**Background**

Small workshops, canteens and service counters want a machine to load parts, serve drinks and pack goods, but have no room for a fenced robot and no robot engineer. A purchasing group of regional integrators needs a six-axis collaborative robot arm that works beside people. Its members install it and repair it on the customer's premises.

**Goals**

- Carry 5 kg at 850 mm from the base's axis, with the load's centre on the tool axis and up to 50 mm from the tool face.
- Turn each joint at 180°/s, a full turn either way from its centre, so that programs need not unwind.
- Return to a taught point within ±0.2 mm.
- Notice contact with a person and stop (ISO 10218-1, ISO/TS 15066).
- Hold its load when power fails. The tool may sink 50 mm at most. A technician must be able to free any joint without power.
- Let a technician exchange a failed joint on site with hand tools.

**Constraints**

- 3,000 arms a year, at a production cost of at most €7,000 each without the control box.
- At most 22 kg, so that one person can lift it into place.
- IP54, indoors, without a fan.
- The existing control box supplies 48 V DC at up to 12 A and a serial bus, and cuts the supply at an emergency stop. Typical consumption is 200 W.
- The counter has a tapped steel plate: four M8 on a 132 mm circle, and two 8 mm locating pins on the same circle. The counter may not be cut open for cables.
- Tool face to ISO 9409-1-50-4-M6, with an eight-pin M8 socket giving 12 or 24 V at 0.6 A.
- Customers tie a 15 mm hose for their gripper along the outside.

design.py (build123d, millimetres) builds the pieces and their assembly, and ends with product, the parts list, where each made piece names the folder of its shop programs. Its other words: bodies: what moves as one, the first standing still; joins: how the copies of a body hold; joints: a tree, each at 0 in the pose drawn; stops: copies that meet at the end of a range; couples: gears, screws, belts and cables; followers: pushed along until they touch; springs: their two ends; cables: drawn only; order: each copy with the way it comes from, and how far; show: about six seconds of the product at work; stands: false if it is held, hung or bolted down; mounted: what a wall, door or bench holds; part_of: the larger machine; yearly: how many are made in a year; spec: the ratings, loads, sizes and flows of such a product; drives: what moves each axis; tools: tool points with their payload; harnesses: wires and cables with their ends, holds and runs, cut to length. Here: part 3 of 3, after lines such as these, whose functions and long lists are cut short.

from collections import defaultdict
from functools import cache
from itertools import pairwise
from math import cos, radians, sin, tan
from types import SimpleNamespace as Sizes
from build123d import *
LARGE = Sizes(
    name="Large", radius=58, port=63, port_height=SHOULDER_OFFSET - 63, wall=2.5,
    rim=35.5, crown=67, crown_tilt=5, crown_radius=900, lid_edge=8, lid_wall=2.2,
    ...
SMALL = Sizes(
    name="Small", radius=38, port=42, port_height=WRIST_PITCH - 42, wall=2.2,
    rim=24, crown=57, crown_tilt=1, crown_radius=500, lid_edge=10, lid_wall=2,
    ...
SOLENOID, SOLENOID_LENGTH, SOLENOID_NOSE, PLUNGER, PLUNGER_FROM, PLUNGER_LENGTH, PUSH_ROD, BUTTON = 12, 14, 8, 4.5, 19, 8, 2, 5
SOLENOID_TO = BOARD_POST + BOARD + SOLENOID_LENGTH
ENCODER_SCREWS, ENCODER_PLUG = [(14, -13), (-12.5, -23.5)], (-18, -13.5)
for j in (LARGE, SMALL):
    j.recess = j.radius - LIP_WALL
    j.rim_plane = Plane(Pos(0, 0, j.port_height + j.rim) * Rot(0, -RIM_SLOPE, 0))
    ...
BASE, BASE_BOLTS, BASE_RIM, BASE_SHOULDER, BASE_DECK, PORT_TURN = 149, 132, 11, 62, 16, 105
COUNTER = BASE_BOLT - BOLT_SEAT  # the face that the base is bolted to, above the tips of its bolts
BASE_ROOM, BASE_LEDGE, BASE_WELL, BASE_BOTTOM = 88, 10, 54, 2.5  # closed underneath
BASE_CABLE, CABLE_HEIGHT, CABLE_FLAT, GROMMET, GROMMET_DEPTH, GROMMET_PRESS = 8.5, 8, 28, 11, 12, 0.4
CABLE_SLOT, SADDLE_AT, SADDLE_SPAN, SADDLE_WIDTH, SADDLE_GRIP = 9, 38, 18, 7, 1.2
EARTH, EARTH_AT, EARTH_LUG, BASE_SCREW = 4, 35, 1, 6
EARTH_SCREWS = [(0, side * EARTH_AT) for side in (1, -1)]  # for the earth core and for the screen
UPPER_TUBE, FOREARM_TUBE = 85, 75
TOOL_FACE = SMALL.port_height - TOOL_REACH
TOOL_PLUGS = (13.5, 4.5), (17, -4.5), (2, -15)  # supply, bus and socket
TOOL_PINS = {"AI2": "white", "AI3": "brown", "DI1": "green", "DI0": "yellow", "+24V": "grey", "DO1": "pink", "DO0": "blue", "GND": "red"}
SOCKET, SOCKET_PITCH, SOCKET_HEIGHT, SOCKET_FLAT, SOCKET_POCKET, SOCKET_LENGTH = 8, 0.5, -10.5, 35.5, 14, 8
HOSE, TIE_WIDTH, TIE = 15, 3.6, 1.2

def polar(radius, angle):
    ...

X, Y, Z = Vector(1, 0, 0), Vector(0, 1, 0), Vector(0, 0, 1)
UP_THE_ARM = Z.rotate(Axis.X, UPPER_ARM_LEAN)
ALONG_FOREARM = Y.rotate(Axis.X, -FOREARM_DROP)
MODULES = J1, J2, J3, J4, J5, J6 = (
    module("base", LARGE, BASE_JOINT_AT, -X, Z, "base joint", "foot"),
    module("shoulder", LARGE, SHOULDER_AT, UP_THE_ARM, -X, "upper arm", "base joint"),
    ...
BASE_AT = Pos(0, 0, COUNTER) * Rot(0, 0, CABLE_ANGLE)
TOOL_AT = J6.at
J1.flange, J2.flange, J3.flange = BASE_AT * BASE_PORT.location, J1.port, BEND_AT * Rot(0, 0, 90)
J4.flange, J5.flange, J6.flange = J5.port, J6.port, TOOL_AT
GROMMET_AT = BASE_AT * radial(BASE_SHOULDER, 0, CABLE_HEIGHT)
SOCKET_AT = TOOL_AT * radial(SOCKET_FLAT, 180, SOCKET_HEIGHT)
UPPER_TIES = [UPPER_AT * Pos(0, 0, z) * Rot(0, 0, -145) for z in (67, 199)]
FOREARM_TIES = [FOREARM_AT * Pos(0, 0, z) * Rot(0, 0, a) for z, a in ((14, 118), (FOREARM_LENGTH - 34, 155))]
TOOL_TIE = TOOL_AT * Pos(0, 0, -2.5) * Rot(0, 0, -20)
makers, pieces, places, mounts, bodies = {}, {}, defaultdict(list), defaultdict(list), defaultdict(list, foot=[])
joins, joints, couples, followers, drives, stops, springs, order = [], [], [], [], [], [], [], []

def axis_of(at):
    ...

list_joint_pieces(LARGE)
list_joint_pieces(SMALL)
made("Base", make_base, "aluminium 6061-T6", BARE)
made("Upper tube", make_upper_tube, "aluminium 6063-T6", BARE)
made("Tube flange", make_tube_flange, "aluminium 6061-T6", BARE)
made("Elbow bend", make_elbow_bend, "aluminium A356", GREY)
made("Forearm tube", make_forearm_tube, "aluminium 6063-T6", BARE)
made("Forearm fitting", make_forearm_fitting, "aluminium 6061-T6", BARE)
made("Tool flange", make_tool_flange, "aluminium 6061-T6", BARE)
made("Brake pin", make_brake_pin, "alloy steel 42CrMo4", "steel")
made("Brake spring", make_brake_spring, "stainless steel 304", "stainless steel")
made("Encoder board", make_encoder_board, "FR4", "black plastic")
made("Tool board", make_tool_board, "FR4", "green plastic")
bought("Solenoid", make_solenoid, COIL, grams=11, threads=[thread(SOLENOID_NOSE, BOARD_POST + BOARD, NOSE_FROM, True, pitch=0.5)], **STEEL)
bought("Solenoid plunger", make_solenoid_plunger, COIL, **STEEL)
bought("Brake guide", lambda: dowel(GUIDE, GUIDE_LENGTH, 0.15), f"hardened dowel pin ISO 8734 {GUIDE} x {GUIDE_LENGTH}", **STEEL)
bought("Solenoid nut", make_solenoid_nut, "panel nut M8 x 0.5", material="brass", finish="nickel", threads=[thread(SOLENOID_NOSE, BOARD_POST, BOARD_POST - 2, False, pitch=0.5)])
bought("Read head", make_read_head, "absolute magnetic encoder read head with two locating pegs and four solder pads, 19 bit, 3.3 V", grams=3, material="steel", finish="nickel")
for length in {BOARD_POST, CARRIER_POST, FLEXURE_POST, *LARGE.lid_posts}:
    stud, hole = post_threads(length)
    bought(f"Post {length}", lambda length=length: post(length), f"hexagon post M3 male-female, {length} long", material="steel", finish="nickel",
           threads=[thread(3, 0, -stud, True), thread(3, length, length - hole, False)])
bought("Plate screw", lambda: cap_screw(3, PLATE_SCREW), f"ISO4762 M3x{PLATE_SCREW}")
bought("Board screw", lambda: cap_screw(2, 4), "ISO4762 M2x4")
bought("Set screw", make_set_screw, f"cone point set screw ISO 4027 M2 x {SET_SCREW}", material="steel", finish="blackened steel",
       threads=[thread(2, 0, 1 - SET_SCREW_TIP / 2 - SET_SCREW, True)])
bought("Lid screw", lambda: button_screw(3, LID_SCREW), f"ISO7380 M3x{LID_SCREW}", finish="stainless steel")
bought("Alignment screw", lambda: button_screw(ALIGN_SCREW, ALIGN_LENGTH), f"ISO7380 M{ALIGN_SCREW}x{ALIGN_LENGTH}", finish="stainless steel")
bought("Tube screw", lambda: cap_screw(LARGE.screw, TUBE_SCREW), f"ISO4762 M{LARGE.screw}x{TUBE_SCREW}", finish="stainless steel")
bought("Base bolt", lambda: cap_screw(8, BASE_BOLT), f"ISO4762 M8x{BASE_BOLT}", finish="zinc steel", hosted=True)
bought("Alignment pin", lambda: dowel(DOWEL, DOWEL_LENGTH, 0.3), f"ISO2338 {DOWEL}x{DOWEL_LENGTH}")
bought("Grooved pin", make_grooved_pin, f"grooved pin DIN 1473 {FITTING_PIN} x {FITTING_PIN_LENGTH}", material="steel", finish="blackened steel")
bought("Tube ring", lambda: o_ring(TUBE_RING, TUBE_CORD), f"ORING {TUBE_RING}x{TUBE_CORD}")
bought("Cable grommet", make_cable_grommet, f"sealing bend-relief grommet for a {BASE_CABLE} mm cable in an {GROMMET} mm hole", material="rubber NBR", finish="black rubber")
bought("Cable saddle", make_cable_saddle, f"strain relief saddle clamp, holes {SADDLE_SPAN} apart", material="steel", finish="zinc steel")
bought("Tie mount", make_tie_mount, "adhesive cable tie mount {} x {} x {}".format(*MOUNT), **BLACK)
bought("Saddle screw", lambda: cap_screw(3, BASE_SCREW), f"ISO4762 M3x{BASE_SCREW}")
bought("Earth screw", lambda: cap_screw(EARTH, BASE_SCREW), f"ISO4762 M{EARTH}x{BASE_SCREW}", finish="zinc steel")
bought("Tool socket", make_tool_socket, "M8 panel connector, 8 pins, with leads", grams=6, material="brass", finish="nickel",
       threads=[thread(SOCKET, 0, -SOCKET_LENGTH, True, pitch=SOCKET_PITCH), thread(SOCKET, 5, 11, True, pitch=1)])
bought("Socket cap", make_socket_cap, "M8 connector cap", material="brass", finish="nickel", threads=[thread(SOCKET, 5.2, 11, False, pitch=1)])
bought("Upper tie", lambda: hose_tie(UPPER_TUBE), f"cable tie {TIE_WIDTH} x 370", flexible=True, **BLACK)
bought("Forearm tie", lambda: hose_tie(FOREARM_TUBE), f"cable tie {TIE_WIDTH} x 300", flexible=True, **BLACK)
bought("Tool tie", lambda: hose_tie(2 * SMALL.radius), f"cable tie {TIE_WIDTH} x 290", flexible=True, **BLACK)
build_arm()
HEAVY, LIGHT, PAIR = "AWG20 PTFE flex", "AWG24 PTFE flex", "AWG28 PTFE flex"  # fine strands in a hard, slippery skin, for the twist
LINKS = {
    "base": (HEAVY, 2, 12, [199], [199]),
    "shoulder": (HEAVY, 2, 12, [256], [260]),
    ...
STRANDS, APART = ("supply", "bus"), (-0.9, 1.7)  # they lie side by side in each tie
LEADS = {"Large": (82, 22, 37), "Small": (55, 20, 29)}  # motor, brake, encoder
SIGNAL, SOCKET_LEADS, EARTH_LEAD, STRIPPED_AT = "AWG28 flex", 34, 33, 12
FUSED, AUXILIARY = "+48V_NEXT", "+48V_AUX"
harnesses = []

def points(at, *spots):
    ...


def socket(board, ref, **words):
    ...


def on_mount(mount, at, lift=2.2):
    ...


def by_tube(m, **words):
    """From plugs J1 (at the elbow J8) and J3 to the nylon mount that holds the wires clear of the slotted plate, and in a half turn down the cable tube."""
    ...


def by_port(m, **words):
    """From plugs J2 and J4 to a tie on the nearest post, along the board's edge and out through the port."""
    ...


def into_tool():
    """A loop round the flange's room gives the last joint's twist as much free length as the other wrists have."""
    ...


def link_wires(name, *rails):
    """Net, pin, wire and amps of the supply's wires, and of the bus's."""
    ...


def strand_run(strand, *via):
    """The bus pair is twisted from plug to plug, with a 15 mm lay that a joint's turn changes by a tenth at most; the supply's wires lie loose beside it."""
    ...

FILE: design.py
def link(name, after, inner, outer, on_the_way=()):
    for k, (strand, near, far, wires) in enumerate(zip(STRANDS, inner, outer, link_wires(name, inner[0].rail, outer[0].rail))):
        holds = {"inner": near.hold, **{mount: on_mount(mount, at)[k] for mount, at in on_the_way}, "outer": far.hold}
        runs = [strand_run(strand, a, length, *near.trunk * (a == "inner"), *far.trunk[::-1] * (b == "outer"), b) for (a, b), length in zip(pairwise(holds), LINKS[name][3 + k])]
        if on_the_way:
            runs[1].setdefault("cover", "braid")
        runs += [strand_run(strand, "inner", *near.leg, "a"), strand_run(strand, "outer", *far.leg, "b")]
        harnesses.append({"name": f"{name} {strand}", "after": after, "ends": {"a": near.end, "b": far.end}, "holds": holds, "runs": runs,
                          "wires": [[net, f"a.{pin}", f"b.{pin}", wire, load] for net, pin, wire, load in wires]})


def quad(name, after, inner, outer):
    """The tool's supply carries no motor current, so it is twisted with the bus as one star quad, each pair on a diagonal."""
    ends, runs = {}, [["inner", *LINKS[name][3], *inner[0].trunk, *outer[0].trunk[::-1], "outer"]]
    for strand, near, far in zip(STRANDS, inner, outer):
        ends |= {f"{strand} a": near.end, f"{strand} b": far.end}
        runs += [["inner", *near.leg, f"{strand} a"], ["outer", *far.leg, f"{strand} b"]]
    harnesses.append({"name": name, "after": after, "ends": ends, "holds": {"inner": inner[0].hold, "outer": outer[0].hold},
                      "runs": [{"via": via, "cover": "twisted"} for via in runs],
                      "wires": [[net, f"{strand} a.{pin}", f"{strand} b.{pin}", wire, load]
                                for strand, wires in zip(STRANDS, link_wires(name, inner[0].rail, outer[0].rail)) for net, pin, wire, load in wires]})


def harness(name, after, a, b, length, way, wires):
    harnesses.append({"name": name, "after": after, "ends": {"a": a, "b": b}, "runs": [["a", length, *way, "b"]], "wires": wires})


def wire_module(m):
    j, across, rear = m.j, m.frame.x_dir, m.frame.z_dir
    motor, brake, encoder = LEADS[j.name]
    coil, notch, (x, y) = j.stator / 2 - 2, j.notch + 3, j.motor_plug
    lead = {"on": m.stator, "by": "lead", "at": points(m.at, (0, coil, j.stack_to + j.end_turns / 2))[0], "out": m.frame.y_dir + rear / 2, "row": across}
    top = j.board_from + (29 if j is LARGE else 16)
    harness(f"{m.name} motor", m.bush, lead, socket(m.board, "J5", fitted_in_place=True), motor,
            points(m.at, (0, notch, j.plate_to), (0, notch, top - 6), (x, (y + notch) / 2, top)),
            [[net, f"a.{pin}", f"b.{pin}", f"{j.motor_wire} {colour}", j.amps] for pin, (net, colour) in enumerate(zip("UVW", ("red", "white", "black")), 1)])

    centre, plug = (Vector(*p, j.plate_to + SOLENOID_TO - 2) for p in (polar(j.pin_circle, j.pin_angle), j.brake_plug))
    side = (plug - centre).normalized() * SOLENOID / 2
    middle, wall, over = points(m.at, centre, centre + side, plug - side / 2 + Z * 2)
    lead = {"on": m.solenoid, "by": "lead", "at": wall, "out": wall - middle, "row": rear.cross(wall - middle)}
    harness(f"{m.name} brake", m.bush, lead, socket(m.board, "J6"), brake, [over],
            [[AUXILIARY, "a.1", "b.1", "AWG28 red", 0.21], ["BRAKE", "a.2", "b.2", "AWG28 black", 0.21]])

    (u, v), (x, y), top = ENCODER_PLUG, j.encoder_plug, j.carrier_to + 13
    cores = {"+3V3": "red", "GND": "black", "CLOCK": "yellow", "DATA": "white"}
    harness(f"{m.name} encoder", m.bush, socket(m.encoder, "J1"), socket(m.board, "J7"), encoder, points(m.at, ((u + x) / 2, (v + y) / 2, top), (x, y, top - 8)),
            [[net, f"a.{pin}", f"b.{pin}", f"AWG30 flex {colour}", 0.1] for pin, (net, colour) in enumerate(cores.items(), 1)])


def wire_base():
    """The saddle grips the jacket of the cable to the control box. It is stripped behind that, and its cores go on unbroken up the first cable tube."""
    inward, radii = -axis_of(GROMMET_AT), (BASE_SHOULDER + 70, BASE_SHOULDER, SADDLE_AT, STRIPPED_AT)
    outside, grommet, saddle, stripped = points(BASE_AT, *((r, 0, CABLE_HEIGHT) for r in radii))
    ends = {"box": {"by": "open", "at": outside, "out": inward}, "strip": {"by": "strip", "at": stripped, "along": inward}}
    holds = {"grommet": {"by": "Cable grommet-1", "at": grommet, "along": inward}, "saddle": {"by": "Cable saddle-1", "at": saddle, "along": inward, "after": "Cable saddle-1"}}
    runs, cores = [["box", radii[0] - radii[1], "grommet", radii[1] - radii[2], "saddle", radii[2] - radii[3], "strip"]], []
    for strand, tail, wires, free in zip(STRANDS, by_tube(J1, after=J1.set), link_wires("base", "+48V"), LINKS["base"][3:]):
        ends[strand], holds[f"{strand} tie"] = tail.end, tail.hold
        runs.append(strand_run(strand, "strip", *free, *tail.trunk[::-1], f"{strand} tie", *tail.leg, strand))
        cores += [(net, f"{strand}.{pin}", wire, load) for net, pin, wire, load in wires]
    for net, wire, (x, y) in zip(("PE", "SCREEN"), ("AWG16 PTFE flex green-yellow", f"{HEAVY} grey"), EARTH_SCREWS):
        lug, middle, bow = points(BASE_AT, (x, y, BASE_LEDGE), (0, 0, BASE_LEDGE), (0, 0.3 * y, CABLE_HEIGHT))
        ends[net] = {"on": "Base-1", "by": f"ring M{EARTH}", "at": lug, "out": (middle - lug).normalized(), "row": Z, "fitted_in_place": True}
        runs.append(["strip", EARTH_LEAD, bow, net])
        cores.append((net, f"{net}.1", wire, 0))
    harnesses.append({
        "name": "base cable", "after": "Cable grommet-1", "ends": ends, "holds": holds, "runs": runs,
        "cables": [{"kind": "screened robot cable with PTFE cores, 4 x AWG20, earth AWG16, a twisted pair AWG28 and a drain wire", "d": BASE_CABLE, "from": "box", "to": "strip",
                    "cores": [[net, str(pin), str(pin), wire, load] for pin, (net, _, wire, load) in enumerate(cores, 1)]}],
        "wires": [[net, f"strip.{pin}", *rest] for pin, (net, *rest) in enumerate(cores, 1)]})


def wire_tool():
    lead = {"on": "Tool socket-1", "by": "lead", "at": points(SOCKET_AT, (0, 0, -SOCKET_LENGTH))[0], "out": -axis_of(SOCKET_AT), "row": J6.frame.y_dir, "pitch": 0.8}
    x, y = TOOL_PLUGS[2]
    harness("tool socket", "Tool socket-1", lead, socket("Tool board-1", "J3", fitted_in_place=True), SOCKET_LEADS, points(TOOL_AT, (x - 17, y / 2, SOCKET_HEIGHT + 1)),
            [[net, f"a.{pin}", f"b.{pin}", f"{SIGNAL} {colour}", 0.01 if "I" in net else 0.6] for pin, (net, colour) in enumerate(TOOL_PINS.items(), 1)])


wire_base()
link("shoulder", J2.set, by_port(J1), by_tube(J2))
# The long links are tied into their tubes on the bench, while both ends are open; each tail is fed into its joint as that seam is closed.
link("upper arm", mounts["upper arm"][-1][0], by_port(J2, after="@upper tube set"), by_port(J3, after=J3.set), mounts["upper arm"])
link("forearm", mounts["forearm"][-1][0], by_tube(J3, after="@forearm tube set"), by_port(J4, after=J4.set), mounts["forearm"])
link("wrist 1", J5.set, by_tube(J4), by_port(J5))
link("wrist 2", J6.set, by_tube(J5), by_port(J6))
quad("wrist 3", "Tool socket-1", by_tube(J6, after="@tool set"), into_tool())
wire_tool()
for m in MODULES:
    wire_module(m)

# The grey conduit for the gripper's lines: a loop round the base, tied along both tubes, and a loop to the tool.
at_elbow, at_wrist = (["forearm", points(at, ((FOREARM_TUBE + HOSE) / 2, 0, 0))[0], ALONG_FOREARM] for at in FOREARM_TIES)
cables = [{"d": HOSE, "finish": "#77746f plastic", "through": [
    ["foot", (-10, 190, COUNTER + HOSE / 2), (0.2, -1, 0)], ["foot", (45, 105, 42), (1, -0.5, 0.8)],
    ["base joint", (93, 90, 122), Z], ["base joint", (30, 85, 184), (-1, -0.1, 0.35)],
    *(["upper arm", points(at, ((UPPER_TUBE + HOSE) / 2, 0, 0))[0], UP_THE_ARM] for at in UPPER_TIES),
    at_elbow, ["forearm", (-48, 134, 402), (-0.1, 1, -0.5)], at_wrist,
    ["forearm", (-46, 265, 313), (0.5, 0.2, -1)], ["wrist 3 joint", (10, 360, 215), Y], ["wrist 3 joint", (-35, 435, 265), (-1, 0, 0.6)],
    *(["tool", at, -Y] for at in points(TOOL_TIE, *((SMALL.radius + HOSE / 2, 0, z) for z in (0, 7))))]}]


def copies(name):
    piece = makers[name]()
    return [at * piece for at in places[name]]


if __name__ == "__main__":
    assembly = Compound(children=[
        *copies("Large housing"),  # Large housing
        *copies("Large lid"),  # Large lid
        *copies("Large gasket"),  # Large gasket
        *copies("Large slide ring"),  # Large slide ring
        *copies("Large flat ring"),  # Large flat ring
        *copies("Large output flange"),  # Large output flange
        *copies("Large cable tube"),  # Large cable tube
        *copies("Large rotor shaft"),  # Large rotor shaft
        *copies("Large end plate"),  # Large end plate
        *copies("Large star wheel"),  # Large star wheel
        *copies("Large carrier plate"),  # Large carrier plate
        *copies("Large slotted plate"),  # Large slotted plate
        *copies("Large drive board"),  # Large drive board
        *copies("Large flexspline"),  # Large flexspline
        *copies("Large outer race"),  # Large outer race
        *copies("Large inner race"),  # Large inner race
        *copies("Large toothed ring"),  # Large toothed ring
        *copies("Large wave generator"),  # Large wave generator
        *copies("Large output seal"),  # Large output seal
        *copies("Large flange O-ring"),  # Large flange O-ring
        *copies("Large brim O-ring"),  # Large brim O-ring
        *copies("Large shaft seal"),  # Large shaft seal
        *copies("Large stator"),  # Large stator
        *copies("Large rotor"),  # Large rotor
        *copies("Large motor bearing inner ring"),  # Large motor bearing inner ring
        *copies("Large motor bearing outer ring"),  # Large motor bearing outer ring
        *copies("Large tube bearing inner ring"),  # Large tube bearing inner ring
        *copies("Large tube bearing outer ring"),  # Large tube bearing outer ring
        *copies("Large circlip"),  # Large circlip
        *copies("Large brake spacer"),  # Large brake spacer
        *copies("Large slip spring"),  # Large slip spring
        *copies("Large setting shim"),  # Large setting shim
        *copies("Large preload washer"),  # Large preload washer
        *copies("Large encoder disc"),  # Large encoder disc
        *copies("Large magnet ring"),  # Large magnet ring
        *copies("Large wire bush"),  # Large wire bush
        *copies("Large thermal pad"),  # Large thermal pad
        *copies("Large gear screw"),  # Large gear screw
        *copies("Large output screw"),  # Large output screw
        *copies("Large seam screw"),  # Large seam screw
        *copies("Small housing"),  # Small housing
        *copies("Small lid"),  # Small lid
        *copies("Small gasket"),  # Small gasket
        *copies("Small slide ring"),  # Small slide ring
        *copies("Small flat ring"),  # Small flat ring
        *copies("Small output flange"),  # Small output flange
        *copies("Small cable tube"),  # Small cable tube

        *copies("Small rotor shaft"),  # Small rotor shaft
        *copies("Small end plate"),  # Small end plate
        *copies("Small star wheel"),  # Small star wheel
        *copies("Small carrier plate"),  # Small carrier plate
        *copies("Small slotted plate"),  # Small slotted plate
        *copies("Small drive board"),  # Small drive board
        *copies("Small flexspline"),  # Small flexspline
        *copies("Small outer race"),  # Small outer race
        *copies("Small inner race"),  # Small inner race
        *copies("Small toothed ring"),  # Small toothed ring
        *copies("Small wave generator"),  # Small wave generator
        *copies("Small output seal"),  # Small output seal
        *copies("Small flange O-ring"),  # Small flange O-ring
        *copies("Small brim O-ring"),  # Small brim O-ring
        *copies("Small shaft seal"),  # Small shaft seal
        *copies("Small stator"),  # Small stator
        *copies("Small rotor"),  # Small rotor
        *copies("Small motor bearing inner ring"),  # Small motor bearing inner ring
        *copies("Small motor bearing outer ring"),  # Small motor bearing outer ring
        *copies("Small tube bearing inner ring"),  # Small tube bearing inner ring
        *copies("Small tube bearing outer ring"),  # Small tube bearing outer ring
        *copies("Small circlip"),  # Small circlip
        *copies("Small brake spacer"),  # Small brake spacer
        *copies("Small slip spring"),  # Small slip spring
        *copies("Small setting shim"),  # Small setting shim
        *copies("Small preload washer"),  # Small preload washer
        *copies("Small encoder disc"),  # Small encoder disc
        *copies("Small magnet ring"),  # Small magnet ring
        *copies("Small wire bush"),  # Small wire bush
        *copies("Small thermal pad"),  # Small thermal pad
        *copies("Small gear screw"),  # Small gear screw
        *copies("Small output screw"),  # Small output screw
        *copies("Small seam screw"),  # Small seam screw
        *copies("Base"),  # Base
        *copies("Upper tube"),  # Upper tube
        *copies("Tube flange"),  # Tube flange
        *copies("Elbow bend"),  # Elbow bend
        *copies("Forearm tube"),  # Forearm tube
        *copies("Forearm fitting"),  # Forearm fitting
        *copies("Tool flange"),  # Tool flange
        *copies("Brake pin"),  # Brake pin
        *copies("Brake spring"),  # Brake spring
        *copies("Encoder board"),  # Encoder board
        *copies("Tool board"),  # Tool board
        *copies("Solenoid"),  # Solenoid
        *copies("Solenoid plunger"),  # Solenoid plunger
        *copies("Brake guide"),  # Brake guide
        *copies("Solenoid nut"),  # Solenoid nut
        *copies("Read head"),  # Read head
        *copies("Post 8"),  # Post 8
        *copies("Post 12"),  # Post 12
        *copies("Post 6"),  # Post 6
        *copies("Post 15"),  # Post 15
        *copies("Plate screw"),  # Plate screw
        *copies("Board screw"),  # Board screw
        *copies("Set screw"),  # Set screw
        *copies("Lid screw"),  # Lid screw
        *copies("Alignment screw"),  # Alignment screw
        *copies("Tube screw"),  # Tube screw
        *copies("Base bolt"),  # Base bolt
        *copies("Alignment pin"),  # Alignment pin
        *copies("Grooved pin"),  # Grooved pin
        *copies("Tube ring"),  # Tube ring
        *copies("Cable grommet"),  # Cable grommet
        *copies("Cable saddle"),  # Cable saddle
        *copies("Tie mount"),  # Tie mount
        *copies("Saddle screw"),  # Saddle screw
        *copies("Earth screw"),  # Earth screw
        *copies("Tool socket"),  # Tool socket
        *copies("Socket cap"),  # Socket cap
        *copies("Upper tie"),  # Upper tie
        *copies("Forearm tie"),  # Forearm tie
        *copies("Tool tie"),  # Tool tie
    ])

product = {
    "name": "Six-axis collaborative robot arm, 5 kg",
    "yearly": 3000,
    "pieces": pieces,
    "bodies": dict(bodies),
    "joins": joins,
    "joints": joints,
    "couples": couples,
    "followers": followers,
    "drives": drives,
    "stops": stops,
    "springs": springs,
    "harnesses": harnesses,
    "cables": cables,
    "order": order,
    "tools": [{"on": "Tool flange-1", "at": (TOOL_AT * Pos(0, 0, TOOL_FACE)).position, "payload_kg": 5}],
    "show": [
        {"move": {"base": 40, "shoulder": 10, "elbow": -15, "wrist 1": 5, "wrist 2": 20}, "seconds": 1.2},
        {"move": {"shoulder": 35, "elbow": -35, "wrist 1": 0, "wrist 2": 0}, "seconds": 0.8},
        {"move": {"base": -100, "shoulder": -10, "elbow": -40, "wrist 1": -50, "wrist 2": 60}, "seconds": 1.5},
        {"move": {"wrist 3": 180}, "seconds": 1.1},
        {"move": {"base": 0, "shoulder": 0, "elbow": 0, "wrist 1": 0, "wrist 2": 0, "wrist 3": -180}, "seconds": 2.2},
    ],
    "stands": False,
    "mounted": ["Base-1", *(copy for copy in bodies["foot"] if copy.startswith("Base bolt"))],
    "part_of": "coffee counter",  # a machine of its own; the counter only takes its four bolts
    "spec": {"grams": 18400, "volts": 48, "watts": 200, "ip": 54, "mates": [["Base-1", "PCD 132"], ["Tool flange-1", "PCD 50"]]},
}
